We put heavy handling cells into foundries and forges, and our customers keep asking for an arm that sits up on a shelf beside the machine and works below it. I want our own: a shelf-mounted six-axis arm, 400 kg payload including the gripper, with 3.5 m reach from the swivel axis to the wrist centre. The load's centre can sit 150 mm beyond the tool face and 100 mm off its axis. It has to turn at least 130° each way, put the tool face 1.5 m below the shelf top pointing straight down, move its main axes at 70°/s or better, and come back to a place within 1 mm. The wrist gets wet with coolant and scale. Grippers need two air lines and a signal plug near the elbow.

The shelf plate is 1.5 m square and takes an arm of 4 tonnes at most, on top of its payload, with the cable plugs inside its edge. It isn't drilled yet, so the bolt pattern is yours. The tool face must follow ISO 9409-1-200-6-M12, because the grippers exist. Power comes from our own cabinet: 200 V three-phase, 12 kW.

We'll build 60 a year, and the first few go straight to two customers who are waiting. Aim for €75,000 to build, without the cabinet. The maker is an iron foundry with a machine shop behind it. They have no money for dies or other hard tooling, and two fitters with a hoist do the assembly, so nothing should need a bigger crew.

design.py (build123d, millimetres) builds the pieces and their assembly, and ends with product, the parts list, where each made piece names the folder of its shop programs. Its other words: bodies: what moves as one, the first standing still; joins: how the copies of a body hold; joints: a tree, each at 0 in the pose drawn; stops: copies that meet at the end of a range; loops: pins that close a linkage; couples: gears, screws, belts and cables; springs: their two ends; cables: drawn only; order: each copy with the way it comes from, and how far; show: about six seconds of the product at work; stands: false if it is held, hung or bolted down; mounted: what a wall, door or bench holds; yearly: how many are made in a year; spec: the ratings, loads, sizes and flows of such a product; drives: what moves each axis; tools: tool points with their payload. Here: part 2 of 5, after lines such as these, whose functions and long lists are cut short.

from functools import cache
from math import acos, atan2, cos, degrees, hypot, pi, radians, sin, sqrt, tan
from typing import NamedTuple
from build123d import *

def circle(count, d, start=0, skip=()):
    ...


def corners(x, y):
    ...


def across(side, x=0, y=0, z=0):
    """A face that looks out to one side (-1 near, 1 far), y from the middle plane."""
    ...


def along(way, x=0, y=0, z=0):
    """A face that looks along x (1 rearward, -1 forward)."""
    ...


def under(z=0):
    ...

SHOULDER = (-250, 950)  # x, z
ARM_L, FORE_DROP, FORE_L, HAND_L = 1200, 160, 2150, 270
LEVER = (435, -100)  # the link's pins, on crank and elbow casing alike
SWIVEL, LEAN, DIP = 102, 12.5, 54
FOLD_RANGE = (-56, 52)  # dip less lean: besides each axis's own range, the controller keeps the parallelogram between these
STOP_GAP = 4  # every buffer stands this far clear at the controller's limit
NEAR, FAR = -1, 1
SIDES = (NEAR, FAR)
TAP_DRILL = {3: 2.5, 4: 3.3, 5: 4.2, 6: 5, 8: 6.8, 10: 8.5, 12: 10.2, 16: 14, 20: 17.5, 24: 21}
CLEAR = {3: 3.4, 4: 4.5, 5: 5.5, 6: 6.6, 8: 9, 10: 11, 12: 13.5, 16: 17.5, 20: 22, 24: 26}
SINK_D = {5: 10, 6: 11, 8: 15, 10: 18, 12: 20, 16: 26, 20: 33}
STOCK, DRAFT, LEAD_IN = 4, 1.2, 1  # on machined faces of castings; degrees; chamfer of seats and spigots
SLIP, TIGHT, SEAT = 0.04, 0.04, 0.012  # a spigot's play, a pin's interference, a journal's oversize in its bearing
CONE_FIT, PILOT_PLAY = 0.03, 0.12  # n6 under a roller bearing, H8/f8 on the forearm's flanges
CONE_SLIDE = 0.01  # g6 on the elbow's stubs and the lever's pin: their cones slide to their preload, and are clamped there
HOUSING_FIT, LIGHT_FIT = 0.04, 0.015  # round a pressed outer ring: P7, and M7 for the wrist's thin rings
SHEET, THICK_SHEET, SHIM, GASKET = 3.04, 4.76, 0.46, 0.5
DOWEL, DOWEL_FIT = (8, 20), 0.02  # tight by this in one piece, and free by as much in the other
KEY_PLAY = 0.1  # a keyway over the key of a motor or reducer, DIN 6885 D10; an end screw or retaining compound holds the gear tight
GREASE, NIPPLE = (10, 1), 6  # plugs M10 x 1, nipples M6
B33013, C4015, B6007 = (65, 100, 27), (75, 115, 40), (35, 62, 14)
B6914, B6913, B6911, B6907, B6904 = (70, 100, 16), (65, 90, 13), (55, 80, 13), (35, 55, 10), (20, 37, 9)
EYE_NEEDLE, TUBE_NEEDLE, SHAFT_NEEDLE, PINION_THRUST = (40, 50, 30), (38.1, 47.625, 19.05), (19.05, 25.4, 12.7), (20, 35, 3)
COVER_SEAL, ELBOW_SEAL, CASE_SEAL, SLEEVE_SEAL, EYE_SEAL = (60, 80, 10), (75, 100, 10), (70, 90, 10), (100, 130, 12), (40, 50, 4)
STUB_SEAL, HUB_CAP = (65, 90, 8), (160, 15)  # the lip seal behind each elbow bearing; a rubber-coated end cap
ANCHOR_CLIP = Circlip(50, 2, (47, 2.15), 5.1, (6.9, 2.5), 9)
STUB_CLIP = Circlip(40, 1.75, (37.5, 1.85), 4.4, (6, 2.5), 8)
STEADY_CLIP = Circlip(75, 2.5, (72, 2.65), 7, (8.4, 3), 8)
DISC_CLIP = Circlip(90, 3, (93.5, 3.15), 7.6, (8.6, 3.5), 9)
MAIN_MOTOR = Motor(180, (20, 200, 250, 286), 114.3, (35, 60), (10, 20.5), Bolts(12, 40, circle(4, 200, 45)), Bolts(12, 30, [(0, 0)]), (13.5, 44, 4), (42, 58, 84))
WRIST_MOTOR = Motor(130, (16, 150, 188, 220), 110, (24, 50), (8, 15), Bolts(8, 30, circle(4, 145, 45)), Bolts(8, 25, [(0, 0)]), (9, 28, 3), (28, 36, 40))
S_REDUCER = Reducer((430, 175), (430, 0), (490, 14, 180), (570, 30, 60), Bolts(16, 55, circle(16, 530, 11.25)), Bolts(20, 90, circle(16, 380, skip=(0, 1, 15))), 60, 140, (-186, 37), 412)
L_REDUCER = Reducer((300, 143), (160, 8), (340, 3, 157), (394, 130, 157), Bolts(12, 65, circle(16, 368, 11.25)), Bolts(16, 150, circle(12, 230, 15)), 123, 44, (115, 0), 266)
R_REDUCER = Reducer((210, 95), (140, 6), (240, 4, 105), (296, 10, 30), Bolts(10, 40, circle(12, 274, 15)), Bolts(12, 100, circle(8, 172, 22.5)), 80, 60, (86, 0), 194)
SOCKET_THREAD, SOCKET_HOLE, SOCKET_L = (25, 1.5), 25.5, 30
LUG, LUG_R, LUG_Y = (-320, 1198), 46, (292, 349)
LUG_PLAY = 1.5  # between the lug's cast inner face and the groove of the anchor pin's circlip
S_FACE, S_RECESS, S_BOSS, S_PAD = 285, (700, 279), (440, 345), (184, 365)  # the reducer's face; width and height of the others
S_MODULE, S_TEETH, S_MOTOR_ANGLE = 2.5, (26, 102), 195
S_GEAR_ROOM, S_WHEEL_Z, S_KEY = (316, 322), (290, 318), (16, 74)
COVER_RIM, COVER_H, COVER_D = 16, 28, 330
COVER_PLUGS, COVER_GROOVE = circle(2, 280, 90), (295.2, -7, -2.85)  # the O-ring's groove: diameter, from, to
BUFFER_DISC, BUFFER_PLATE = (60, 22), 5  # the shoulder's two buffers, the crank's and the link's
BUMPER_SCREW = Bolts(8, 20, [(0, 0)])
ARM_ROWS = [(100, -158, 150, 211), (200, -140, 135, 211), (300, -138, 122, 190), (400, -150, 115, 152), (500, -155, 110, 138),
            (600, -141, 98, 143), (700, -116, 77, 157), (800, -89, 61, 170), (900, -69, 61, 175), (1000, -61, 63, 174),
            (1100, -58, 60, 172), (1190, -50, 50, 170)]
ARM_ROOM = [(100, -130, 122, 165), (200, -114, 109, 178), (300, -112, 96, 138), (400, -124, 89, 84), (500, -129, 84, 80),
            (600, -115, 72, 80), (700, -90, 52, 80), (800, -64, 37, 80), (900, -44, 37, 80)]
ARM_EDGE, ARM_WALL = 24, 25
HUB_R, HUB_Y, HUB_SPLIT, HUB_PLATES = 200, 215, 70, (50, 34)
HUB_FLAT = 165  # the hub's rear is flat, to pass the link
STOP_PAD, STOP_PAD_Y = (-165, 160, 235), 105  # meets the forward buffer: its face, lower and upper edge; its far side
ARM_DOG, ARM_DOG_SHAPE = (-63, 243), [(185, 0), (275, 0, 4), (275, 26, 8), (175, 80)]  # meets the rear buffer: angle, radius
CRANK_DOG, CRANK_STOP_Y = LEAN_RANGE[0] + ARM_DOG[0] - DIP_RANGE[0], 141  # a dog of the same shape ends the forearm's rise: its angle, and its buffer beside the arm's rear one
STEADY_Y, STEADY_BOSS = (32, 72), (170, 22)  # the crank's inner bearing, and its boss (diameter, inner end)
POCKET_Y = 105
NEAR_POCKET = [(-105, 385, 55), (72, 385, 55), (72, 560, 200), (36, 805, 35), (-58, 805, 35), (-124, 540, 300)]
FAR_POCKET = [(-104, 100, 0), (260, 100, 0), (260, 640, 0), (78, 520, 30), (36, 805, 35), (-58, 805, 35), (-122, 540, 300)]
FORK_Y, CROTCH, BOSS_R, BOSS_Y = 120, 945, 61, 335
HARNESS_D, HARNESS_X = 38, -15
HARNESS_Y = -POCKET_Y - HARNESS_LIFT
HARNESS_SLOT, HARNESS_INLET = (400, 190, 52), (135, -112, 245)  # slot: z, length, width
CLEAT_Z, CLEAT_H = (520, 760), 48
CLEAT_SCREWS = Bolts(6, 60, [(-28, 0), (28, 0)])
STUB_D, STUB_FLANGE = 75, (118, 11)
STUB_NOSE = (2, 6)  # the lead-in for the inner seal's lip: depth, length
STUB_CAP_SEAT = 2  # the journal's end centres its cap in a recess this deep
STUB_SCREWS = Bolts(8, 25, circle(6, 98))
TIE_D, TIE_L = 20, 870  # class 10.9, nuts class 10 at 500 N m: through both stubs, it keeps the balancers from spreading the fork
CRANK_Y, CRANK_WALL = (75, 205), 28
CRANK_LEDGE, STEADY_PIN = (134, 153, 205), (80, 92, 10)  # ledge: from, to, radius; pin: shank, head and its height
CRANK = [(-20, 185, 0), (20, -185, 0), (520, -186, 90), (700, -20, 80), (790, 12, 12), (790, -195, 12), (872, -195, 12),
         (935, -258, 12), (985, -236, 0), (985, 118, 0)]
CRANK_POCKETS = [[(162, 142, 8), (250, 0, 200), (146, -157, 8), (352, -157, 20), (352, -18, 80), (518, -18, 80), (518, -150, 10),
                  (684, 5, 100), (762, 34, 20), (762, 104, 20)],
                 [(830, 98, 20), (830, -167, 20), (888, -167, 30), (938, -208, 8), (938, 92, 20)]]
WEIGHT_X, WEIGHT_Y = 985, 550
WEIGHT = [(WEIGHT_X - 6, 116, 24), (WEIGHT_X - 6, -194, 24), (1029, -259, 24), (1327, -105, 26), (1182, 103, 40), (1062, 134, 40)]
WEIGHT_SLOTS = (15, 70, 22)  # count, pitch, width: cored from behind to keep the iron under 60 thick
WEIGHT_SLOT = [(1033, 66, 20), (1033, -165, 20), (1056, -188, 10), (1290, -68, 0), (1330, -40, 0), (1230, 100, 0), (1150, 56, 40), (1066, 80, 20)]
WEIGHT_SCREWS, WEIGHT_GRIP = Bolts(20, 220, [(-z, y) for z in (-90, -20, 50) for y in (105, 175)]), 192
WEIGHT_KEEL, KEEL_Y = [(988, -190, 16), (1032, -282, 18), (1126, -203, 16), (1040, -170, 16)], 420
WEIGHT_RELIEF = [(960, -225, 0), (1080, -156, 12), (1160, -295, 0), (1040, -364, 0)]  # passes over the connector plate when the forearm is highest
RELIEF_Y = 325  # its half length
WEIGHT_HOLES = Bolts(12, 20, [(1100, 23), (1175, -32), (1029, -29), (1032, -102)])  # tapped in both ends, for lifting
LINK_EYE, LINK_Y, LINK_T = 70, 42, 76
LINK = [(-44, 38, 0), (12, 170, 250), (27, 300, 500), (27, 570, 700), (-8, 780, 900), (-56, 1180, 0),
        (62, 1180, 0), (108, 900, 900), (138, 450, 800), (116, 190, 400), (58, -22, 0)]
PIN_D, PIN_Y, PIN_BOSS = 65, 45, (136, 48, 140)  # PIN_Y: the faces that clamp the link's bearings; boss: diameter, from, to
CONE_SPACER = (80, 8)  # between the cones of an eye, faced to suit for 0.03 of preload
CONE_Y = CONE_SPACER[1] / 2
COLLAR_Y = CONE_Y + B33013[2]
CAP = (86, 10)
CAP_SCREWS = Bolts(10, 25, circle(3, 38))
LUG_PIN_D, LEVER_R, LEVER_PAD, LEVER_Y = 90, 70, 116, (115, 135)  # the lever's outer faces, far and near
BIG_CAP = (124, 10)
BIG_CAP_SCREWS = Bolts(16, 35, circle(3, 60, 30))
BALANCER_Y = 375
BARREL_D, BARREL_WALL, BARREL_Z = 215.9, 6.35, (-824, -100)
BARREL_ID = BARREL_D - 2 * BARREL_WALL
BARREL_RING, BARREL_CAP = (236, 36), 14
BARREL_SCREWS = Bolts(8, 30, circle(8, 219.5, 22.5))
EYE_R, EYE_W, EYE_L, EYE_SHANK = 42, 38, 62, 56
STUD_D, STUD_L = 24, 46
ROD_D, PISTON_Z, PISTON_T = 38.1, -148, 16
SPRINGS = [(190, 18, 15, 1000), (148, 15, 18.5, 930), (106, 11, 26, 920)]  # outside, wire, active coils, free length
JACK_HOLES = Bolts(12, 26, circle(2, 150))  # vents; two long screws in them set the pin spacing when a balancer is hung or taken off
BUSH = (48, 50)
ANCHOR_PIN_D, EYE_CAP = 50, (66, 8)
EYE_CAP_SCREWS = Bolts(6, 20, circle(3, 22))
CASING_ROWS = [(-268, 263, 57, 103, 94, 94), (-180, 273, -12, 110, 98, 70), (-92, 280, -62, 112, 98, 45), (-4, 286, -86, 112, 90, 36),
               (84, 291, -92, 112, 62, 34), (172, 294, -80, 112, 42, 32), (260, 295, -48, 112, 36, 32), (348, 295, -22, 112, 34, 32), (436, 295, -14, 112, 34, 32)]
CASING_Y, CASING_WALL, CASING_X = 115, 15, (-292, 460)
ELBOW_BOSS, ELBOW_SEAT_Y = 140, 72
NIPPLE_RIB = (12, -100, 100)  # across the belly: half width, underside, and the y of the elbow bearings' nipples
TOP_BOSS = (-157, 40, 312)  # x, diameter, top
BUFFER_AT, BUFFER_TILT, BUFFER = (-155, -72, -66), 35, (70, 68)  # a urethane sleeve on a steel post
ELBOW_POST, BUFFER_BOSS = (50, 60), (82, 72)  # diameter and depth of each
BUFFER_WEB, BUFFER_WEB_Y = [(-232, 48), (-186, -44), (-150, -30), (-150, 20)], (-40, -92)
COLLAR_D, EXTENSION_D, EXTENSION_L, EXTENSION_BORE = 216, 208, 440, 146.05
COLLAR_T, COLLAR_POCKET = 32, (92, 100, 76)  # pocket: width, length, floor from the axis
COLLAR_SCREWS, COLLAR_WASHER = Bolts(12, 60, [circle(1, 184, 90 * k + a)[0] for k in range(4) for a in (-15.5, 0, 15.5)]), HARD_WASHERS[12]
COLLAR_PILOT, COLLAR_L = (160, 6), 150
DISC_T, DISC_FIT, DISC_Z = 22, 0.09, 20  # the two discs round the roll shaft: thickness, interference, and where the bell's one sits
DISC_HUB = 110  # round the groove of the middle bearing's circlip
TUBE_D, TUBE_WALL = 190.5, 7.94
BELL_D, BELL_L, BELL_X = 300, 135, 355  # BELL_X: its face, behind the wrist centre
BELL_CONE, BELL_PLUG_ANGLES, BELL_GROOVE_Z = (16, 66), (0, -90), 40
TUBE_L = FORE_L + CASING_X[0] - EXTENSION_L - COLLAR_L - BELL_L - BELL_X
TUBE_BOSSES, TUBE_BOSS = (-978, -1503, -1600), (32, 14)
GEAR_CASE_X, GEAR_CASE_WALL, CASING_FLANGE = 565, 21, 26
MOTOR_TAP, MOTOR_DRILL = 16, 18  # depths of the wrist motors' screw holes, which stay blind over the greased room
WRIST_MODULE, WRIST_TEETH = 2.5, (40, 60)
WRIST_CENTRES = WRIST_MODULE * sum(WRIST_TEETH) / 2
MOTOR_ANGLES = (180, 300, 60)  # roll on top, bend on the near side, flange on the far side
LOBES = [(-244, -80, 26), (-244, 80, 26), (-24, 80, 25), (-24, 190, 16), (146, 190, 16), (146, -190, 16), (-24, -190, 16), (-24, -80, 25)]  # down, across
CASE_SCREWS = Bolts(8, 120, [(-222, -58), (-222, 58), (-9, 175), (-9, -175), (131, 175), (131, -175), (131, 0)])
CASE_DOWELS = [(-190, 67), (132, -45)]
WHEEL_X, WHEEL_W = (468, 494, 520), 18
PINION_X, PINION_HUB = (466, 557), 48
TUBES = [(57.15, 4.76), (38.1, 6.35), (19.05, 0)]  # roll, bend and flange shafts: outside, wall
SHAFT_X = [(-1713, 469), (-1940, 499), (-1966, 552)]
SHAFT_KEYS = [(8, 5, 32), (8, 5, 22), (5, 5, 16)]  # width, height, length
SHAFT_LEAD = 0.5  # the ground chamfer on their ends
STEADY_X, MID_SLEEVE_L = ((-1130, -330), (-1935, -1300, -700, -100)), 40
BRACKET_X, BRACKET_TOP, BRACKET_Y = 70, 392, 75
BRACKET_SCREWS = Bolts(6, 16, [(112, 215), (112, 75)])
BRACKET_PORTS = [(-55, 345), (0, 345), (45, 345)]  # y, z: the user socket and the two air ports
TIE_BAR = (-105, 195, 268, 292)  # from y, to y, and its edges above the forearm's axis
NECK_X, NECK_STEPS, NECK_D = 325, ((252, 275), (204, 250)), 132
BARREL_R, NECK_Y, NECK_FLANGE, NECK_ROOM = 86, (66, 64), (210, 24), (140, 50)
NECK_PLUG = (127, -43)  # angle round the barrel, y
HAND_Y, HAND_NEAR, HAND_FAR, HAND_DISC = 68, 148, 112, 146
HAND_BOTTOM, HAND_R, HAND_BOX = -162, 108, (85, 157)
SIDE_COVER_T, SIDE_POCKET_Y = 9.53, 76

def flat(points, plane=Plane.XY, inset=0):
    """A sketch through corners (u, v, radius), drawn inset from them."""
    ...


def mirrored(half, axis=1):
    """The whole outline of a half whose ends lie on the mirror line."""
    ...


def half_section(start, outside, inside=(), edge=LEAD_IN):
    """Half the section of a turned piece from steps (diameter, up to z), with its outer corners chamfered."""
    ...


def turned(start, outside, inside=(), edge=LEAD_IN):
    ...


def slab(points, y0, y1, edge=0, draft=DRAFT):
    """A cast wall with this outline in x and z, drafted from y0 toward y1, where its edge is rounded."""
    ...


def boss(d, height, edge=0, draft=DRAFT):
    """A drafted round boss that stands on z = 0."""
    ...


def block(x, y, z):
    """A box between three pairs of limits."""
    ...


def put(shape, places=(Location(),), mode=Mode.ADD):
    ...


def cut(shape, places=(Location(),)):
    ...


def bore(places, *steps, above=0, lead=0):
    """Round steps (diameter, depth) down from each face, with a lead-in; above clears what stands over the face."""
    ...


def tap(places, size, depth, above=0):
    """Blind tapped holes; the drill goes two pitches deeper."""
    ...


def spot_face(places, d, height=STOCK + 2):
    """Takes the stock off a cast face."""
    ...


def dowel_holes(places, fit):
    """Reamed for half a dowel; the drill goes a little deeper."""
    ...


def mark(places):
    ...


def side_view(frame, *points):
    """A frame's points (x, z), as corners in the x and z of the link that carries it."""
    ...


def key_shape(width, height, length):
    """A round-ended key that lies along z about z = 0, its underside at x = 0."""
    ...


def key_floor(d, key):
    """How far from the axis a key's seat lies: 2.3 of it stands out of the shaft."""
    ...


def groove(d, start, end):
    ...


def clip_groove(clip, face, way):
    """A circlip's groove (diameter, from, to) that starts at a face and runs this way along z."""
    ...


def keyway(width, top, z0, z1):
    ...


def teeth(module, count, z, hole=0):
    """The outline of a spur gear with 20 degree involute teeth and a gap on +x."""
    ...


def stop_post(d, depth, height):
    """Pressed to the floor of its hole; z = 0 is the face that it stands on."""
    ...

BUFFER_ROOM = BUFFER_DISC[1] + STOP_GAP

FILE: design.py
def make_swivel_wheel():
    width = S_WHEEL_Z[1] - S_WHEEL_Z[0]
    with BuildPart() as wheel:
        extrude(teeth(S_MODULE, S_TEETH[1], 0), width)
        bore([under()], (S_REDUCER.input_d, width), lead=LEAD_IN)
        keyway(S_KEY[0], S_KEY[1] + 0.3, 0, width)
    return wheel.part


def pinion(motor, module, count, span, toothed, hub):
    """A motor's pinion; z = 0 is the motor's flange face, and the shaft ends at a washer in the counterbore."""
    seat = -motor.shaft[1] - 2
    with BuildPart() as gear:
        add(turned(span[0], [(hub, span[1])], [(motor.shaft[0] + 11, seat), (motor.shaft[0], span[1])]))
        extrude(teeth(module, count, toothed[0], hub - 4), toothed[1] - toothed[0], dir=(0, 0, 1))
        keyway(motor.key[0] + KEY_PLAY, motor.key[1] + 0.3, seat, span[1])
    return gear.part


def make_swivel_pinion():
    low = S_WHEEL_Z[0] - S_PAD[1]
    return pinion(MAIN_MOTOR, S_MODULE, S_TEETH[0], (low - 3, -8), (low - 1, low + 30), 55)


def make_motor_cover():
    rim, spigot = L_REDUCER.flange[0], L_REDUCER.carrier[0]
    top = Pos(0, 0, COVER_H)
    with BuildPart() as cover:
        revolve(half_section(-10, [(spigot - SLIP, 0), (rim, COVER_RIM), (COVER_D, COVER_H)],
                             [(COVER_SEAL[1] - 12, 0), (COVER_SEAL[1], COVER_H - 8), (MAIN_MOTOR.pilot, COVER_H)]), Axis.Z)
        groove(*COVER_GROOVE)
        bore(L_REDUCER.case_screws.at(Pos(0, 0, COVER_RIM)), (CLEAR[12], COVER_RIM))
        tap(MAIN_MOTOR.screws.at(top), 12, 24)
        bore([top * Pos(p) for p in COVER_PLUGS], (GREASE[0], 12), (GREASE[0] - GREASE[1], COVER_H + 10))
    return cover.part


ANCHOR_GROOVE = clip_groove(ANCHOR_CLIP, LUG_Y[0] - LUG_Y[1] - LUG_PLAY, -1)


def make_anchor_pin():
    """z = 0 is the lug's outer face; the balancer's eye runs on the journal, and a circlip behind the lug keeps the pin in."""
    collar, end = BALANCER_Y - LUG_Y[1] - EYE_W / 2 - 0.5, BALANCER_Y - LUG_Y[1] + EYE_W / 2 + 0.5
    with BuildPart() as pin:
        revolve(half_section(LUG_Y[0] - LUG_Y[1] - ANCHOR_CLIP.land, [(ANCHOR_PIN_D + TIGHT, 0), (64, collar), (EYE_NEEDLE[0] - SLIP, end)]), Axis.Z)
        groove(*ANCHOR_GROOVE)
        tap(EYE_CAP_SCREWS.at(Pos(0, 0, end)), 6, 14)
    return pin.part


# ---- Lower arm
ARM_HUB = across(NEAR, y=HUB_Y)
STUB_FACES = [across(side, 0, BOSS_Y, ARM_L) for side in SIDES]
CLEATS = [across(NEAR, HARNESS_X, POCKET_Y, z) for z in CLEAT_Z]
STEADY_FACE, STEADY_CORE = across(FAR, y=HUB_SPLIT + STOCK), C4015[1] - 16
ARM_MARK = along(-1, 1.3 - HUB_R, 10 - HUB_Y)
BUFFER_SEAT = Pos(BUFFER_AT) * Rot(0, 180 + BUFFER_TILT, 0)  # on the elbow casing


def casing_at(fold):
    """The elbow casing as the lower arm sees it."""
    return Pos(0, 0, ARM_L) * Rot(0, -fold, 0)


# the parallelogram opens until the link's upper eye meets a buffer, and folds until the casing's buffer meets a wall across the fork
LINK_STOP = Pos((casing_at(FOLD_RANGE[0]) * Pos(LEVER[0], 0, LEVER[1])).position) * Rot(0, 84, 0) * Pos(0, 0, -LINK_EYE - BUFFER_ROOM)
ANVIL = side_view(casing_at(FOLD_RANGE[1]) * BUFFER_SEAT, *[(-BUFFER[0] / 2 - STOP_GAP, z) for z in (112, 40)])
ANVIL += [(ANVIL[1][0] + 12, ANVIL[1][1], 6), (58, CROTCH + 10, 10), (58, ANVIL[0][1])]


def beam_section(plane, front, rear, half, radii):
    """A rounded box section whose front and rear fall away from the parting at y = 0."""
    crown = half * tan(radians(1.5)) * (1 if rear > front else -1)
    return flat(mirrored([(front, 0, 0), (front + crown, half, radii[0]), (rear - crown, half, radii[1]), (rear, 0, 0)]), plane)


def arm_loft(rows, edge):
    with BuildPart() as beam:
        loft([beam_section(Plane.XY.offset(z), front, rear, half, (edge, edge)) for z, front, rear, half in rows])
    return beam.part


@cache
def arm_room():
    with BuildPart() as room:
        add(arm_loft(ARM_ROOM, 14))
        cut(block((-200, 200), (HUB_SPLIT - ARM_WALL - 5, 300), (0, 950)))
        cut(block((-200, 200), (-300, HUB_PLATES[0] - HUB_Y), (0, 170)))
        put(turned(HUB_PLATES[1] - HUB_SPLIT, [(2 * (HUB_R - ARM_WALL - 3), HUB_Y - HUB_PLATES[0])], edge=12), [across(NEAR)])
        cut(block((HUB_FLAT - ARM_WALL - 5, 300), (-300, 300), (-200, 200)))
        put(boss(STEADY_BOSS[0], HUB_SPLIT - STEADY_BOSS[1], 0, 5), [across(NEAR, y=-HUB_SPLIT)], Mode.SUBTRACT)
        cut(boss(BUFFER_DISC[0] - 10, 32, 0, 10), [LINK_STOP * under()])
        extrude(flat([(x - 1, y, 14) for x, y in corners(41, 147)], Plane.XY.offset(830)), CROTCH - ARM_WALL - 830)
        bore_places = [(Pos(0, 0, 850), 70, 120), (across(NEAR), L_REDUCER.spigot[0] - 2 * STOCK, HUB_Y + 10),
                       (across(FAR), STEADY_CORE, HUB_SPLIT + 10)]  # the core's prints
        for place, d, length in bore_places:
            put(Solid.make_cylinder(d / 2, length), [place])
        # the harness comes in at the back of the foot, runs up the side pocket and leaves behind the fork
        with BuildSketch(Plane(along(-1, *HARNESS_INLET) * Pos(0, 0, -20))):
            SlotOverall(110, HARNESS_SLOT[2])
        extrude(amount=80)
        with BuildSketch(Plane(across(NEAR, HARNESS_X, 60, HARNESS_SLOT[0]))):
            SlotOverall(HARNESS_SLOT[1], HARNESS_SLOT[2] + 4, rotation=90)
        extrude(amount=POCKET_Y + HARNESS_D - 60, taper=1.5)
        extrude(flat([(x - 2, y + HARNESS_Y, 20) for x, y in corners(36, 23)], Plane.XY.offset(790)), 55)
        with BuildSketch(Plane(along(1, 20, HARNESS_Y, 878))):
            SlotOverall(90, 46)
        extrude(amount=60)
    return room.part


@cache
def arm_body():
    with BuildPart() as body:
        add(arm_loft(ARM_ROWS, ARM_EDGE))
        put(boss(2 * HUB_R + 6, HUB_Y + STOCK), [across(NEAR)])
        put(boss(2 * HUB_R + 6, HUB_SPLIT + STOCK), [across(FAR)])
        put(boss(2 * BOSS_R + 8, BOSS_Y + STOCK - FORK_Y + 10, 0, 1), [across(side, 0, FORK_Y - 10, ARM_L) for side in SIDES])
        add(slab([(-200, CROTCH), (200, CROTCH), (200, 1400), (-200, 1400)], -FORK_Y, FORK_Y, draft=0), mode=Mode.SUBTRACT)
        add(slab(ANVIL, -FORK_Y - 5, FORK_Y + 5, draft=0))
        for side in SIDES:
            cut(slab([(HUB_FLAT, -200), (300, -200), (300, 200), (HUB_FLAT, 200)], 0, side * (HUB_Y + 10), draft=-DRAFT))
            add(slab(side_view(LINK_STOP, *[(x, z - 10) for x, z in corners(BUFFER_DISC[0] / 2 + 2, 10)]), 0, side * (BUFFER_DISC[0] / 2 + 2)))
        add(slab([(STOP_PAD[0], STOP_PAD[1], 4), (-120, STOP_PAD[1]), (-120, STOP_PAD[2] + 15), (STOP_PAD[0], STOP_PAD[2], 4)], 0, STOP_PAD_Y, 3))
        add(Rot(0, -ARM_DOG[0], 0) * slab(ARM_DOG_SHAPE, 0, HUB_SPLIT, 3))
        cut(slab(NEAR_POCKET, -POCKET_Y, -260, draft=-3))
        cut(slab(FAR_POCKET, HUB_SPLIT + STOCK, 260, draft=-3))
        put(boss(2 * HUB_R + 14, 200, 0, -2), [across(FAR, y=HUB_SPLIT + STOCK)], Mode.SUBTRACT)  # room for the crank's hub
    return body.part


@cache
def arm_casting():
    with BuildPart() as casting:
        add(arm_body())
        cut(arm_room())
        bore(STUB_FACES, (STUB_D - 2 * STOCK, BOSS_Y - FORK_Y), above=STOCK)
    return casting.part


def make_lower_arm():
    with BuildPart() as arm:
        add(arm_casting())
        spot_face([ARM_HUB], 2 * HUB_R + 6)
        bore([ARM_HUB], (L_REDUCER.spigot[0], HUB_PLATES[0] + 2), lead=LEAD_IN)
        tap(L_REDUCER.output_screws.at(ARM_HUB), 16, 31)
        dowel_holes([ARM_HUB * Pos(L_REDUCER.dowel)], DOWEL_FIT)
        bore([STEADY_FACE], (C4015[1] - HOUSING_FIT, HUB_SPLIT + STOCK - STEADY_Y[0]), lead=LEAD_IN)
        spot_face(STUB_FACES, 2 * BOSS_R + 10)
        bore(STUB_FACES, (STUB_D, BOSS_Y - FORK_Y), lead=LEAD_IN)
        tap(STUB_SCREWS.at(*STUB_FACES), 8, 19)
        tap(CLEAT_SCREWS.at(*CLEATS), 6, 15)
        tap([LINK_STOP], BUMPER_SCREW.size, 18)
        mark([ARM_MARK])
    return arm.part


def make_stub_shim():
    """Chosen to fill the gap under each stub's flange when the two stubs meet."""
    with BuildPart() as shim:
        add(tube(STUB_FLANGE[0], (STUB_FLANGE[0] - STUB_D - 1) / 2, SHIM))
        bore(STUB_SCREWS.at(Pos(0, 0, SHIM)), (CLEAR[8], SHIM))
    return shim.part


STUB_GROOVE = clip_groove(STUB_CLIP, BALANCER_Y + EYE_W / 2 + 0.5 + SHEET, 1)


def make_elbow_stub():
    """z is the distance from the arm's middle plane, where the two stubs meet; their ends are faced to suit for 0.05 of preload in the elbow's bearings."""
    flange, seat = BOSS_Y + SHIM + STUB_FLANGE[1], (PIN_D - CONE_SLIDE) / 2
    collar, end = BALANCER_Y - EYE_W / 2 - 0.5, STUB_GROOVE[1] + STUB_CLIP.land
    with BuildPart() as stub:
        revolve(half_section(0, [(PIN_D - CONE_SLIDE, ELBOW_SEAT_Y + B33013[2]), (STUB_D - SLIP, BOSS_Y + SHIM), (STUB_FLANGE[0], flange),
                                 (64, collar), (EYE_NEEDLE[0] - SLIP, end)]), Axis.Z)
        revolve(flat([(seat - STUB_NOSE[0], 0), (seat + 1, 0), (seat, STUB_NOSE[1])], Plane.XZ), Axis.Z, mode=Mode.SUBTRACT)
        groove(*STUB_GROOVE)
        bore(STUB_SCREWS.at(Pos(0, 0, flange)), (CLEAR[8], STUB_FLANGE[1]))
        bore([Pos(0, 0, end)], (CLEAR[TIE_D], end))
    return stub.part


def cap(size, screws):
    with BuildPart() as disc:
        revolve(half_section(0, [size]), Axis.Z)
        bore(screws.at(Pos(0, 0, size[1])), (CLEAR[screws.size], size[1]))
    return disc.part


def make_eye_cap():
    return cap(EYE_CAP, EYE_CAP_SCREWS)


def make_stub_washer():
    """With the circlip behind it, it keeps a balancer's eye on its stub while the tie nut is off."""
    return tube(EYE_CAP[0], (EYE_CAP[0] - EYE_NEEDLE[0] - 0.2) / 2, SHEET)


def make_stub_cap():
    return turned(0, [EYE_CAP], [(EYE_NEEDLE[0] + SLIP, STUB_CAP_SEAT), (CLEAR[TIE_D], EYE_CAP[1])], 0.5)


def make_pin_cap():
    return cap(CAP, CAP_SCREWS)


def make_lever_cap():
    return cap(BIG_CAP, BIG_CAP_SCREWS)


# ---- Crank, link and counterweight
CRANK_HUB = across(FAR, y=HUB_Y)
CRANK_NOSE = across(NEAR, y=-CRANK_Y[0] - 2)
CRANK_PIN_FACE = across(NEAR, LEVER[0], -PIN_Y, LEVER[1])
WEIGHT_FACE = along(1, WEIGHT_X)
WEIGHT_ENDS = [across(side, x, WEIGHT_Y, z) for side in SIDES for x, z in WEIGHT_HOLES.points]
CRANK_MARK = along(-1, 3.7 - HUB_R, HUB_Y - 10)
STEADY_HEAD = (STEADY_PIN[1] + 1, STEADY_PIN[2] + 10)  # the recess for the steady pin's head, under the reducer's pilot


def crank_room():
    """The ring-shaped hollow in the hub."""
    floor, rim = HUB_Y - HUB_PLATES[0], HUB_R - CRANK_WALL - 2
    with BuildPart() as room:
        revolve(flat([(72, CRANK_Y[0] - 12), (rim, CRANK_Y[0] - 12), (rim, floor, 12), (68, floor, 12)]), Axis.Y)
    return room.part


@cache
def crank_casting():
    near, far = CRANK_Y
    outline = [(x + STOCK * (x == WEIGHT_X), *rest) for x, *rest in CRANK]
    with BuildPart() as casting:
        add(slab(outline, near + 2, far, 6))
        put(boss(2 * HUB_R - 2, HUB_Y + STOCK - near - 2), [across(FAR, y=near + 2)])
        ledge = [circle(1, 2 * r, angle)[0] for r, angle in zip((170, CRANK_LEDGE[2], CRANK_LEDGE[2], 170), (*[CRANK_LEDGE[0]] * 2, *[CRANK_LEDGE[1]] * 2))]
        add(slab(ledge, near + 2, far))
        add(Rot(0, -CRANK_DOG, 0) * slab(ARM_DOG_SHAPE, near + 2, far - 20))
        put(boss(PIN_BOSS[0], near + 2 - PIN_Y + STOCK, 0, 8), [across(NEAR, LEVER[0], -near - 2, LEVER[1])])
        for pocket in CRANK_POCKETS:
            cut(slab(pocket, near + CRANK_WALL, far + 5, draft=-2))
        bore([across(FAR, LEVER[0], far, LEVER[1])], (104, far - PIN_BOSS[2] - STOCK), (PIN_D - 2 * STOCK, far), above=1)
        cut(crank_room())
        bore([CRANK_HUB], (STEADY_PIN[0] - 2 * STOCK, HUB_Y), above=STOCK)
    return casting.part


def make_crank():
    with BuildPart() as crank:
        add(crank_casting())
        spot_face([CRANK_HUB], 2 * HUB_R)
        bore([CRANK_HUB], (L_REDUCER.spigot[0], 10), STEADY_HEAD, (STEADY_PIN[0], HUB_Y - CRANK_Y[0]), lead=LEAD_IN)
        dowel_holes([CRANK_HUB * Pos(L_REDUCER.dowel)], DOWEL_FIT)
        tap(L_REDUCER.output_screws.at(CRANK_HUB), 16, 31)
        spot_face([CRANK_PIN_FACE], PIN_BOSS[0])
        bore([across(FAR, LEVER[0], PIN_BOSS[2], LEVER[1])], (PIN_D, PIN_BOSS[2] - PIN_Y), lead=LEAD_IN)
        spot_face([across(FAR, LEVER[0], PIN_BOSS[2], LEVER[1])], 96)
        cut(block((WEIGHT_X, WEIGHT_X + 10), (0, 300), (-300, 300)))
        tap(WEIGHT_SCREWS.at(WEIGHT_FACE), 20, 32)
        mark([CRANK_MARK])
    return crank.part


STEADY_GROOVE = clip_groove(STEADY_CLIP, STEADY_Y[0], -1)


def make_steady_pin():
    """Carries the crank's inner side in the lower arm's hub, and shuts the reducer's grease in; z is the distance from the middle plane."""
    seat = HUB_Y - STEADY_HEAD[1]
    with BuildPart() as pin:
        revolve(half_section(STEADY_Y[0] - STEADY_CLIP.land,
                             [(C4015[0] + CONE_FIT, STEADY_Y[1]), (STEADY_PIN[0] + TIGHT, seat), (STEADY_PIN[1], seat + STEADY_PIN[2])]), Axis.Z)
        groove(*STEADY_GROOVE)
    return pin.part


def make_crank_pin():
    """z is the distance from the middle plane."""
    with BuildPart() as pin:
        revolve(half_section(0.5 - PIN_Y, [(PIN_D + TIGHT, PIN_BOSS[2]), (CAP[0], PIN_BOSS[2] + 12)]), Axis.Z)
        tap(CAP_SCREWS.at(under(0.5 - PIN_Y)), 10, 18)
    return pin.part


def make_lever_pin():
    """z is the distance from the middle plane."""
    with BuildPart() as pin:
        revolve(half_section(-LEVER_Y[1], [(LUG_PIN_D - SLIP, -PIN_Y), (PIN_D - CONE_SLIDE, PIN_Y), (PIN_D - SLIP, LEVER_Y[0] - 0.5)]), Axis.Z)
        tap(CAP_SCREWS.at(Pos(0, 0, LEVER_Y[0] - 0.5)), 10, 18)
        tap(BIG_CAP_SCREWS.at(under(-LEVER_Y[1])), 16, 28)
    return pin.part


LINK_FACES = [across(side, 0, LINK_Y, z) for side in SIDES for z in (0, ARM_L)]
LINK_NIPPLES, LINK_CORE = [along(1, LINK_EYE, 0, z) for z in (0, ARM_L)], B33013[1] - 12


@cache
def link_casting():
    with BuildPart() as casting:
        for side in SIDES:
            add(slab(LINK, 0, side * LINK_T / 2, 10, 3))
            put(boss(2 * LINK_EYE, LINK_Y + STOCK, 0, 2), [across(side, z=z) for z in (0, ARM_L)])
        bore(LINK_FACES, (LINK_CORE, LINK_Y + 1), above=STOCK)
    return casting.part


def make_link_rod():
    with BuildPart() as rod:
        add(link_casting())
        spot_face(LINK_FACES, 2 * LINK_EYE)
        bore(LINK_FACES, (B33013[1] - HOUSING_FIT, LINK_Y - CONE_Y), lead=LEAD_IN)
        bore(LINK_NIPPLES, (NIPPLE, 8), (TAP_DRILL[NIPPLE], LINK_EYE - LINK_CORE / 2 + 1))
    return rod.part


def make_cone_spacer():
    return turned(0, [CONE_SPACER], [(PIN_D + 0.2, CONE_SPACER[1])], 0.5)


def make_seal_collar():
    """Passes the pin's clamping force to a cone; the eye's lip seal runs on it."""
    return turned(0, [(ELBOW_SEAL[0], PIN_Y - COLLAR_Y)], [(PIN_D + 0.15, PIN_Y - COLLAR_Y)])


@cache
def weight_casting():
    count, pitch, width = WEIGHT_SLOTS
    with BuildPart() as casting:
        for side in SIDES:
            add(slab(WEIGHT, 0, side * WEIGHT_Y, 12, 1.05))
            add(slab(WEIGHT_KEEL, 0, side * KEEL_Y, 6, 1.05))
        cut(slab(WEIGHT_RELIEF, -RELIEF_Y, RELIEF_Y, draft=0))
        cut(slab(WEIGHT_SLOT, -width / 2, width / 2, draft=0), [Pos(0, pitch * (k - (count - 1) / 2)) for k in range(count)])
    return casting.part


def make_counterweight():
    with BuildPart() as weight:
        add(weight_casting())
        cut(block((WEIGHT_X - 10, WEIGHT_X), (CRANK_Y[0], CRANK_Y[1] + 2), (-300, 300)))  # the crank's seat
        bore(WEIGHT_SCREWS.at(WEIGHT_FACE * Pos(0, 0, WEIGHT_GRIP + 140)), (SINK_D[20], 140), (CLEAR[20], 140 + WEIGHT_GRIP))
        tap(WEIGHT_ENDS, *WEIGHT_HOLES[:2])
    return weight.part


# ---- Balancers
ELBOW_AT = Vector(SHOULDER[0] - ARM_L * sin(radians(LEAN)), 0, SHOULDER[1] + ARM_L * cos(radians(LEAN)))
BALANCER_L = hypot(ELBOW_AT.X - LUG[0], ELBOW_AT.Z - LUG[1])
RING_Z = BARREL_Z[0] - BARREL_RING[1]
ROD_Z = (EYE_L - BALANCER_L, PISTON_Z - PISTON_T)
SPRING_Z = (RING_Z + 6, ROD_Z[1])
BARREL_TOP, EYE_NIPPLE = Pos(0, 0, 16), along(1, EYE_R + 1)
SPRING_GUIDE = SPRINGS[2][0] - 2 * SPRINGS[2][1] - 6


def tube(d, wall, length):
    with BuildPart() as pipe:
        with BuildSketch():
            Circle(d / 2)
            if wall:
                Circle(d / 2 - wall, mode=Mode.SUBTRACT)
        extrude(amount=length)
    return pipe.part


def make_barrel_tube():
    return tube(BARREL_D, BARREL_WALL, BARREL_Z[1] - BARREL_Z[0])


def make_barrel_head():
    """z = 0 lies on the tube's upper end."""
    top = -EYE_L - BARREL_Z[1]
    with BuildPart() as head:
        revolve(half_section(-10, [(BARREL_ID - 0.5, 0), (BARREL_RING[0] - 6, 16), (84, top)], edge=2), Axis.Z)
        tap([Pos(0, 0, top)], STUD_D, 26)
        bore(JACK_HOLES.at(BARREL_TOP), JACK_HOLES[:2])
    return head.part


def make_barrel_ring():
    """z = 0 is the cap's face; the tube's lower end sits in the recess above."""
    with BuildPart() as ring:
        revolve(half_section(0, [(BARREL_RING[0], BARREL_RING[1] + 5)], [(BARREL_ID, BARREL_RING[1]), (BARREL_D + 0.5, BARREL_RING[1] + 5)]), Axis.Z)
        tap(BARREL_SCREWS.at(under()), 8, 18)
    return ring.part


def make_barrel_cap():
    """z = 0 lies on the ring; the springs stand on its spigot."""
    with BuildPart() as lid:
        revolve(half_section(-BARREL_CAP, [(BARREL_RING[0], 0), (BARREL_ID - 0.1, 6), (SPRING_GUIDE, BUSH[1])],
                             [(ROD_D + 2, 0), (BUSH[0], BUSH[1])]), Axis.Z)
        bore(BARREL_SCREWS.at(Location()), (CLEAR[8], BARREL_CAP))
    return lid.part


def make_rod_bush():
    return turned(0, [(BUSH[0] + TIGHT, BUSH[1])], [(ROD_D + 0.1, BUSH[1])])

def make_balancer_rod():
    length = ROD_Z[1] - ROD_Z[0]
    with BuildPart() as rod:
        add(tube(ROD_D, 0, length))
        tap([under()], STUD_D, 26)
        tap([Pos(0, 0, length)], 20, 40)
    return rod.part


def make_piston():
    """z = 0 lies on the rod's end and on the springs."""
    return turned(-16, [(SPRING_GUIDE, 0), (BARREL_ID - 3, 4), (BARREL_ID - 12, PISTON_T)], [(ROD_D + 0.1, 0), (CLEAR[20], PISTON_T)])


def make_guide_ring():
    return turned(0, [(BARREL_ID - 1.8, PISTON_T - 4)], [(BARREL_ID - 12 - 2 * TIGHT, PISTON_T - 4)])


def make_rod_eye():
    """Its shank points to -y."""
    outline = [(-EYE_SHANK / 2, -EYE_L, 0), (EYE_SHANK / 2, -EYE_L, 0), (EYE_R + 1, -14, 40), (EYE_R + 1, EYE_R, EYE_R), (-EYE_R - 1, EYE_R, EYE_R), (-EYE_R - 1, -14, 40)]
    with BuildPart() as eye:
        extrude(flat(outline), EYE_W / 2, both=True)
        bore([Pos(0, 0, EYE_W / 2)], (EYE_NEEDLE[1] - HOUSING_FIT, EYE_W), lead=0.5)
        tap([across(NEAR, y=EYE_L)], STUD_D, 24)
        bore([EYE_NIPPLE], (NIPPLE, 8), (TAP_DRILL[NIPPLE], EYE_R - EYE_NEEDLE[1] / 2 + 2))
    return eye.part


def spring(k):
    return tube(*SPRINGS[k][:2], SPRING_Z[1] - SPRING_Z[0])


def make_outer_spring():
    return spring(0)


def make_middle_spring():
    return spring(1)


def make_inner_spring():
    return spring(2)


# ---- Elbow casing and forearm
def axis_at(x, way=1):
    return along(way, x, 0, FORE_DROP)


CASING_FRONT = axis_at(CASING_X[0], -1) * Rot(0, 0, 45)
CASING_REAR = axis_at(CASING_X[1])
ELBOW_FACES = [across(side, y=CASING_Y) for side in SIDES]
LEVER_FACES = [across(side, LEVER[0], y, LEVER[1]) for side, y in zip(SIDES, LEVER_Y[::-1])]
ELBOW_NIPPLES = [Pos(0, side * NIPPLE_RIB[2]) * under(NIPPLE_RIB[1] + NIPPLE_RIB[2] * tan(radians(DRAFT))) for side in SIDES]
ELBOW_CORE, STUB_SEAL_Y = STUB_SEAL[1] - 2 * STOCK, ELBOW_SEAT_Y - STUB_SEAL[2] - 3
CASING_SIDE = across(NEAR, y=CASING_Y)
CASE_H = GEAR_CASE_X - CASING_X[1]
MOTOR_SEATS = [Pos(circle(1, 2 * WRIST_CENTRES, angle)[0]) * Pos(0, 0, CASE_H) for angle in MOTOR_ANGLES]
CASE_PLUGS = [Pos(x, 0, CASE_H) for x in (-45, 60)]


def casing_loft(inset):
    with BuildPart() as shell:
        loft([beam_section(Plane((x, 0, 0), (0, 0, 1), (-1, 0, 0)), top - inset, bottom + inset, half - inset, (upper - inset, lower - inset))
              for x, top, bottom, half, upper, lower in CASING_ROWS], ruled=inset > 0)
    return shell.part


@cache
def casing_room():
    with BuildPart() as room:
        add(casing_loft(CASING_WALL))
        cut(block((-400, CASING_X[0] + 42), (-200, 200), (-200, 400)))
        cut(block((CASING_X[1] - 38, 600), (-200, 200), (-200, 400)))
        bore(ELBOW_FACES, (ELBOW_BOSS, CASING_Y - STUB_SEAL_Y + 3))
        cut(boss(*BUFFER_BOSS, draft=0), [BUFFER_SEAT * under()])
        put(Solid.make_cylinder(ELBOW_CORE / 2, 2 * CASING_Y + 20), [across(FAR, y=-CASING_Y - 10)])
        put(Solid.make_cylinder(EXTENSION_BORE / 2, 80), [axis_at(CASING_X[0] - 10)])
        put(Solid.make_cylinder(CASE_SEAL[1] / 2 - STOCK, 80), [axis_at(CASING_X[1] + 10, -1)])
    return room.part


@cache
def casing_body():
    x, z = LEVER
    lever = [(255, 0), (x - 33, z - LEVER_R, LEVER_R), (x + LEVER_R, z - LEVER_R, LEVER_R), (x + LEVER_R, -35, 30), (x + 15, 0)]
    rib = [(way * NIPPLE_RIB[0], z, 4) for way, z in ((-1, -60), (-1, NIPPLE_RIB[1]), (1, NIPPLE_RIB[1]), (1, -60))]
    with BuildPart() as body:
        add(casing_loft(0))
        put(turned(-STOCK, [(COLLAR_D + 4, CASING_FLANGE)], edge=0), [axis_at(CASING_X[0])])
        extrude(flat(LOBES, Plane(axis_at(CASING_X[1] - CASING_FLANGE))), CASING_FLANGE + STOCK)
        for side, face in zip(SIDES, LEVER_Y[::-1]):
            add(slab(lever, side * (PIN_Y + STOCK), side * 96, 8))
            put(boss(LEVER_PAD, 3 * STOCK), [across(-side, x, -PIN_Y - 2 * STOCK, z)])
            add(slab(rib, 0, side * (NIPPLE_RIB[2] + 9)))
            put(boss(2 * LEVER_R - 6, face + STOCK - 90, 0, 3), [across(side, x, 90, z)])
        put(boss(ELBOW_BOSS, 12, 0, 5), [across(side, y=CASING_Y - 2 * STOCK) for side in SIDES])
        put(boss(34, 12, 0, 5), BRACKET_SCREWS.at(CASING_SIDE * Pos(0, 0, -2 * STOCK)))
        put(boss(TOP_BOSS[1] + 6, 45, 8, 4), [Pos(TOP_BOSS[0], 0, TOP_BOSS[2] - 45)])
        put(boss(*BUFFER_BOSS, draft=0), [BUFFER_SEAT * under()])
        add(slab(BUFFER_WEB, *BUFFER_WEB_Y, 6))
    return body.part


@cache
def casing_casting():
    with BuildPart() as casting:
        add(casing_body())
        cut(casing_room())
        bore(LEVER_FACES[:1], (LUG_PIN_D - 2 * STOCK, LEVER_Y[1]), above=STOCK)
        bore(LEVER_FACES[1:], (PIN_D - 2 * STOCK, LEVER_Y[0]), above=STOCK)
    return casting.part


def make_elbow_casing():
    with BuildPart() as casing:
        add(casing_casting())
        spot_face([CASING_FRONT], COLLAR_D + 8)
        bore([CASING_FRONT], (COLLAR_PILOT[0], COLLAR_PILOT[1] + 1), lead=LEAD_IN)
        tap(COLLAR_SCREWS.at(CASING_FRONT), 12, 29)
        extrude(flat(LOBES, Plane(CASING_REAR), -2), STOCK + 1, mode=Mode.SUBTRACT)
        bore([CASING_REAR], (B6914[1] - LIGHT_FIT, B6914[2]), (CASE_SEAL[1], 40), lead=LEAD_IN)
        tap(CASE_SCREWS.at(CASING_REAR), 8, 20)
        dowel_holes([CASING_REAR * Pos(p) for p in CASE_DOWELS], -DOWEL_FIT)
        spot_face(ELBOW_FACES, ELBOW_BOSS + 4)
        bore(ELBOW_FACES, (B33013[1] - HOUSING_FIT, CASING_Y - ELBOW_SEAT_Y), (STUB_SEAL[1], CASING_Y - STUB_SEAL_Y), lead=LEAD_IN)
        bore(ELBOW_NIPPLES, (NIPPLE, 8), (TAP_DRILL[NIPPLE], 49), above=1)
        spot_face(LEVER_FACES, 2 * LEVER_R)
        bore(LEVER_FACES[:1], (LUG_PIN_D, LEVER_Y[1]), lead=LEAD_IN)
        bore(LEVER_FACES[1:], (PIN_D, LEVER_Y[0]), lead=LEAD_IN)
        bore([across(FAR, LEVER[0], PIN_Y, LEVER[1])], (LEVER_PAD + 4, 2 * PIN_Y))  # the lever's inner faces
        bore([BUFFER_SEAT], ELBOW_POST, lead=LEAD_IN)
        spot_face(BRACKET_SCREWS.at(CASING_SIDE), 38)
        tap(BRACKET_SCREWS.at(CASING_SIDE), 6, 14)
    return casing.part


def make_elbow_post():
    return stop_post(*ELBOW_POST, BUFFER[1])


def gear_room_plan():
    """The gear case's hollow, which leaves a column at each screw and dowel."""
    with BuildSketch() as plan:
        add(flat(LOBES, inset=14))
        Circle(WRIST_MODULE * (WRIST_TEETH[1] + 2) / 2 + 5)
        with Locations(*CASE_SCREWS.points):
            Circle(15, mode=Mode.SUBTRACT)
        with Locations(*CASE_DOWELS):
            Circle(12, mode=Mode.SUBTRACT)
    return plan.sketch


@cache
def gear_room():
    with BuildPart() as room:
        extrude(Pos(0, 0, -30) * gear_room_plan(), 30 + CASE_H - GEAR_CASE_WALL)
    return room.part


def make_case_gasket():
    with BuildPart() as gasket:
        extrude(flat(LOBES, inset=0.5), GASKET)
        extrude(gear_room_plan(), GASKET, mode=Mode.SUBTRACT)
        bore([Pos(*p, GASKET) for p in CASE_SCREWS.points + CASE_DOWELS], (CLEAR[8], GASKET))
    return gasket.part


@cache
def gear_case_casting():
    """z = 0 lies on the elbow casing."""
    with BuildPart() as casting:
        extrude(flat(LOBES, Plane.XY.offset(-STOCK)), CASE_H + 2 * STOCK, taper=1.05)
        cut(gear_room())
        bore(MOTOR_SEATS, (WRIST_MOTOR.pilot - 2 * STOCK, GEAR_CASE_WALL), above=STOCK)
    return casting.part


def make_gear_case():
    with BuildPart() as case:
        add(gear_case_casting())
        spot_face([under(GASKET), Pos(0, 0, CASE_H)], 700)
        dowel_holes([Pos(p) * under(GASKET) for p in CASE_DOWELS], DOWEL_FIT)
        bore(MOTOR_SEATS, (WRIST_MOTOR.pilot, GEAR_CASE_WALL), lead=LEAD_IN)
        bore(WRIST_MOTOR.screws.at(*MOTOR_SEATS), (8, MOTOR_TAP), (TAP_DRILL[8], MOTOR_DRILL))
        bore([under(CASE_H - GEAR_CASE_WALL)], (B6907[1], B6907[2]), (B6907[1] - 6, B6907[2] + 3), lead=LEAD_IN)
        bore(CASE_SCREWS.at(Pos(0, 0, CASE_H)), (CLEAR[8], CASE_H))
        bore(CASE_PLUGS, (GREASE[0], 12), (GREASE[0] - GREASE[1], GEAR_CASE_WALL))
    return case.part


def wrist_pinion(k):
    low = WHEEL_X[k] - GEAR_CASE_X
    return pinion(WRIST_MOTOR, WRIST_MODULE, WRIST_TEETH[0], [x - GEAR_CASE_X for x in PINION_X], (low, low + WHEEL_W), PINION_HUB)


def make_roll_pinion():
    return wrist_pinion(0)


def make_bend_pinion():
    return wrist_pinion(1)


def make_flange_pinion():
    return wrist_pinion(2)


def wrist_wheel(k, start, outside, inside):
    """One of the three stacked wheels behind the elbow; z is the casing's x."""
    d, key = TUBES[k][0], SHAFT_KEYS[k]
    with BuildPart() as wheel:
        add(turned(start, outside, inside, 0.5))
        extrude(teeth(WRIST_MODULE, WRIST_TEETH[1], WHEEL_X[k], 96), WHEEL_W, dir=(0, 0, 1))
        keyway(key[0], d / 2 + 2.5, start, inside[0][1])
    return wheel.part


def make_roll_wheel():
    x, back = WHEEL_X[0], WHEEL_X[0] + WHEEL_W
    return wrist_wheel(0, 428, [(B6914[0] + SEAT, CASING_X[1]), (77, x), (110, back)],
                       [(TUBES[0][0] + 0.05, back - B6911[2] - 3), (B6911[1] - 6, back - B6911[2]), (B6911[1] - SEAT, back)])


def make_bend_wheel():
    x, back, seat = WHEEL_X[1], WHEEL_X[1] + WHEEL_W, WHEEL_X[0] + WHEEL_W
    return wrist_wheel(1, seat - B6911[2], [(B6911[0] + SEAT, seat), (61, x), (110, back)],
                       [(TUBES[1][0] + 0.05, back - B6907[2] - 2), (B6907[1] - 5, back - B6907[2]), (B6907[1] - SEAT, back)])


def make_flange_wheel():
    x, seat, rear = WHEEL_X[2], WHEEL_X[1] + WHEEL_W, GEAR_CASE_X - GEAR_CASE_WALL
    return wrist_wheel(2, seat - B6907[2], [(B6907[0] + SEAT, seat), (40, x), (110, x + WHEEL_W), (40, rear), (B6907[0] + SEAT, rear + B6907[2])],
                       [(TUBES[2][0] + 0.03, rear + B6907[2])])


def key_places(k):
    """Where the two keys of a drive shaft lie, from its front end."""
    key, length = SHAFT_KEYS[k], SHAFT_X[k][1] - SHAFT_X[k][0]
    return [Pos(key_floor(TUBES[k][0], key), 0, z) for z in (key[2] / 2 + 2, length - key[2] / 2 - 3)]


def drive_shaft(k):
    with BuildPart() as shaft:
        add(tube(*TUBES[k], SHAFT_X[k][1] - SHAFT_X[k][0]))
        chamfer(shaft.edges().filter_by(GeomType.CIRCLE).group_by(SortBy.RADIUS)[-1], SHAFT_LEAD)
        cut(key_shape(*SHAFT_KEYS[k]), key_places(k))
    return shaft.part


def make_roll_shaft():
    return drive_shaft(0)


def make_bend_shaft():
    return drive_shaft(1)


def make_flange_shaft():
    return drive_shaft(2)


DISC_GROOVE = clip_groove(DISC_CLIP, DISC_T, 1)


def make_shaft_disc():
    """One carries the roll shaft's middle bearing behind a circlip, the other the seal behind the roll reducer."""
    (d, start, end), top = DISC_GROOVE, DISC_T + DISC_CLIP.land
    with BuildPart() as disc:
        revolve(half_section(0, [(COLLAR_PILOT[0] + DISC_FIT, DISC_T), (DISC_HUB, top)], [(B6913[1] - 8, DISC_T - B6913[2]), (B6913[1] - LIGHT_FIT, top)]), Axis.Z)
        cut(turned(start, [(d, end)], edge=0))
    return disc.part


def make_shaft_sleeve():
    """Bonded on the roll shaft, it floats in the middle bearing."""
    return turned(0, [(B6913[0] - 0.02, MID_SLEEVE_L)], [(TUBES[0][0] + 0.08, MID_SLEEVE_L)])


MID_DISC_Z = EXTENSION_L - COLLAR_PILOT[1] - 1 - DISC_T
POCKET_FACES = [Rot(0, 0, 90 * k) * along(1, COLLAR_POCKET[2], 0, COLLAR_T + COLLAR_POCKET[1] / 2) for k in range(4)]


def collar_pockets():
    """Four pockets, each with three screws back through the flange at z = 0."""
    for face in POCKET_FACES:
        extrude(flat([(x, y, 8) for x, y in corners(COLLAR_POCKET[1] / 2, COLLAR_POCKET[0] / 2)], Plane(face)), 40, mode=Mode.SUBTRACT)
    bore(COLLAR_SCREWS.at(Pos(0, 0, COLLAR_T)), (CLEAR[12], COLLAR_T))


def make_forearm_extension():
    """z runs forward from the elbow casing."""
    with BuildPart() as extension:
        revolve(half_section(-COLLAR_PILOT[1], [(COLLAR_PILOT[0] - PILOT_PLAY, 0), (COLLAR_D, COLLAR_T + 2), (EXTENSION_D, EXTENSION_L)],
                             [(EXTENSION_BORE, MID_DISC_Z), (COLLAR_PILOT[0], EXTENSION_L)]), Axis.Z)
        collar_pockets()
        tap(COLLAR_SCREWS.at(Pos(0, 0, EXTENSION_L)), 12, 29)
    return extension.part


def weld_end(z, way):
    """The end of a piece that meets the tube at z: a 45 degree bevel for a weld through the whole wall, and the spigot that backs it."""
    spigot, land = TUBE_D / 2 - TUBE_WALL - 0.25, TUBE_D / 2 - TUBE_WALL + 1
    return [(TUBE_D / 2 + 1, z - way * TUBE_WALL), (land, z), (spigot, z), (spigot, z + 9 * way), (spigot - 1, z + 10 * way), (EXTENSION_BORE / 2, z + 10 * way)]


def make_tube_collar():
    pilot, flange, start = (COLLAR_PILOT[0] - PILOT_PLAY) / 2, COLLAR_D / 2 - 2, -COLLAR_PILOT[1]
    rim = [(EXTENSION_BORE / 2, start), (pilot - 1, start), (pilot, start + 1), (pilot, 0), (flange - 1, 0), (flange, 1), (flange, COLLAR_T + 1),
           (flange - 1, COLLAR_T + 2), (TUBE_D / 2 + 1, COLLAR_T + 2), *weld_end(COLLAR_L, 1)]
    with BuildPart() as collar:
        revolve(flat(rim, Plane.XZ), Axis.Z)
        collar_pockets()
    return collar.part


def make_forearm_tube():
    return tube(TUBE_D, TUBE_WALL, TUBE_L)


def make_tube_boss():
    """A tapped pad for the user's hose brackets, welded on the tube."""
    with BuildPart() as pad:
        revolve(half_section(0, [TUBE_BOSS], [(8, TUBE_BOSS[1])], 0), Axis.Z)
    return pad.part


BELL_SLOPE = degrees(atan2(BELL_D / 2 - TUBE_D / 2 - 1, BELL_CONE[1] - BELL_CONE[0]))
BELL_PLUGS = [Rot(0, 0, angle) * Pos((BELL_D + TUBE_D + 2) / 4, 0, sum(BELL_CONE) / 2) * Rot(0, 90 + BELL_SLOPE, 0) for angle in BELL_PLUG_ANGLES]
BELL_MARK = along(-1, -BELL_D / 2, 0, BELL_L - 8)


def make_bell():
    """z runs forward from the tube's end; the roll reducer sits in its mouth, and a disc with a seal shuts its grease in."""
    seat, floor, disc = R_REDUCER.body[0] / 2, BELL_L - R_REDUCER.body[2] + R_REDUCER.flange[2] - 3, COLLAR_PILOT[0] / 2
    rim = [*weld_end(0, -1)[::-1], (TUBE_D / 2 + 1, BELL_CONE[0], 16), (BELL_D / 2, BELL_CONE[1], 30), (BELL_D / 2, BELL_L - 1), (BELL_D / 2 - 1, BELL_L),
           (seat + 1, BELL_L), (seat, BELL_L - 1), (seat, floor), (seat - 8, floor), (disc, DISC_Z + DISC_T + 2), (disc, DISC_Z), (EXTENSION_BORE / 2, DISC_Z)]
    with BuildPart() as bell:
        revolve(flat(rim, Plane.XZ), Axis.Z)
        tap(R_REDUCER.case_screws.at(Pos(0, 0, BELL_L)), 10, 23)
        bore(BELL_PLUGS, (GREASE[0], 12), (GREASE[0] - GREASE[1], 28))
        mark([BELL_MARK])
    return bell.part


BRACKET_OUTLINE = [(-CASING_Y + SHEET, 300), (BRACKET_Y, 300), (BRACKET_Y, BRACKET_TOP), (-CASING_Y + SHEET, BRACKET_TOP)]
BRACKET_LEG = (20, 123)  # its foot and its rear edge
USER_FACES = [along(-1, BRACKET_X, y, z) for y, z in BRACKET_PORTS]


def make_socket_bracket():
    side = -CASING_Y - SHEET
    path = [(BRACKET_X, BRACKET_Y), (BRACKET_X, side, 2 * SHEET), (BRACKET_LEG[1], side), (BRACKET_LEG[1], -CASING_Y),
            (BRACKET_X + SHEET, -CASING_Y, SHEET + 1e-6), (BRACKET_X + SHEET, BRACKET_Y)]
    with BuildPart() as bracket:
        extrude(flat(path, Plane.XY.offset(BRACKET_OUTLINE[0][1])), BRACKET_TOP - BRACKET_OUTLINE[0][1])
        add(block((BRACKET_LEG[1] - 22, BRACKET_LEG[1]), (side, -CASING_Y), (BRACKET_LEG[0], BRACKET_TOP)))
        bore(BRACKET_SCREWS.at(CASING_SIDE), (CLEAR[6], 0.5), above=SHEET)
        bore(USER_FACES, (SOCKET_HOLE, SHEET))
    return bracket.part


def make_tie_bar():
    """Holds the wrist motors' leads; it lies under the gear case's two top screws, x pointing down."""
    y0, y1, low, high = TIE_BAR
    foot = CASE_SCREWS.points[0][0] + 10
    outline = [(-high, y0, 5), (-high, y1, 5), (-low, y1, 5), (-low, 74, 5), (foot, 74, 5), (foot, -74, 5), (-low, -74, 5), (-low, y0, 5)]
    with BuildPart() as bar:
        extrude(flat(outline), SHEET)
        extrude(flat([(x - low + 22, y, 5) for x, y in corners(20, 48)]), SHEET, mode=Mode.SUBTRACT)
        bore([Pos(*p, SHEET) for p in CASE_SCREWS.points[:2]], (CLEAR[8], SHEET))
        bore([Pos(-(low + high) / 2, y, SHEET) for y in range(y0 + 25, y1, 50)], (8, SHEET))
    return bar.part


# ---- Wrist
NECK_REAR, NECK_NEAR, NECK_FAR = along(1, NECK_X), across(NEAR, y=NECK_Y[0]), across(FAR, y=NECK_Y[1])
NECK_RECESS = NECK_X - 63
HAND_FAR_FACE, HAND_NEAR_FACE, POCKET_FLOOR = across(FAR, y=HAND_FAR), across(NEAR, y=HAND_NEAR), across(NEAR, y=SIDE_POCKET_Y)
HAND_PLAN = [(HAND_R, HAND_R, HAND_R - 1), (-HAND_R, HAND_R, HAND_R - 1), (-HAND_R, -45, 60), (-HAND_BOX[0], -85, 30), (-HAND_BOX[0], -HAND_BOX[1], 14),
             (HAND_BOX[0], -HAND_BOX[1], 14), (HAND_BOX[0], -85, 30), (HAND_R, -45, 60)]
DOWEL_FACE = under() * Pos(100, 0)
SPUR_ROOM = 17  # depth of the room for the spur gears
NECK_PLUG_SEAT = Rot(0, -NECK_PLUG[0], 0) * along(1, BARREL_R - 2.2, NECK_PLUG[1])
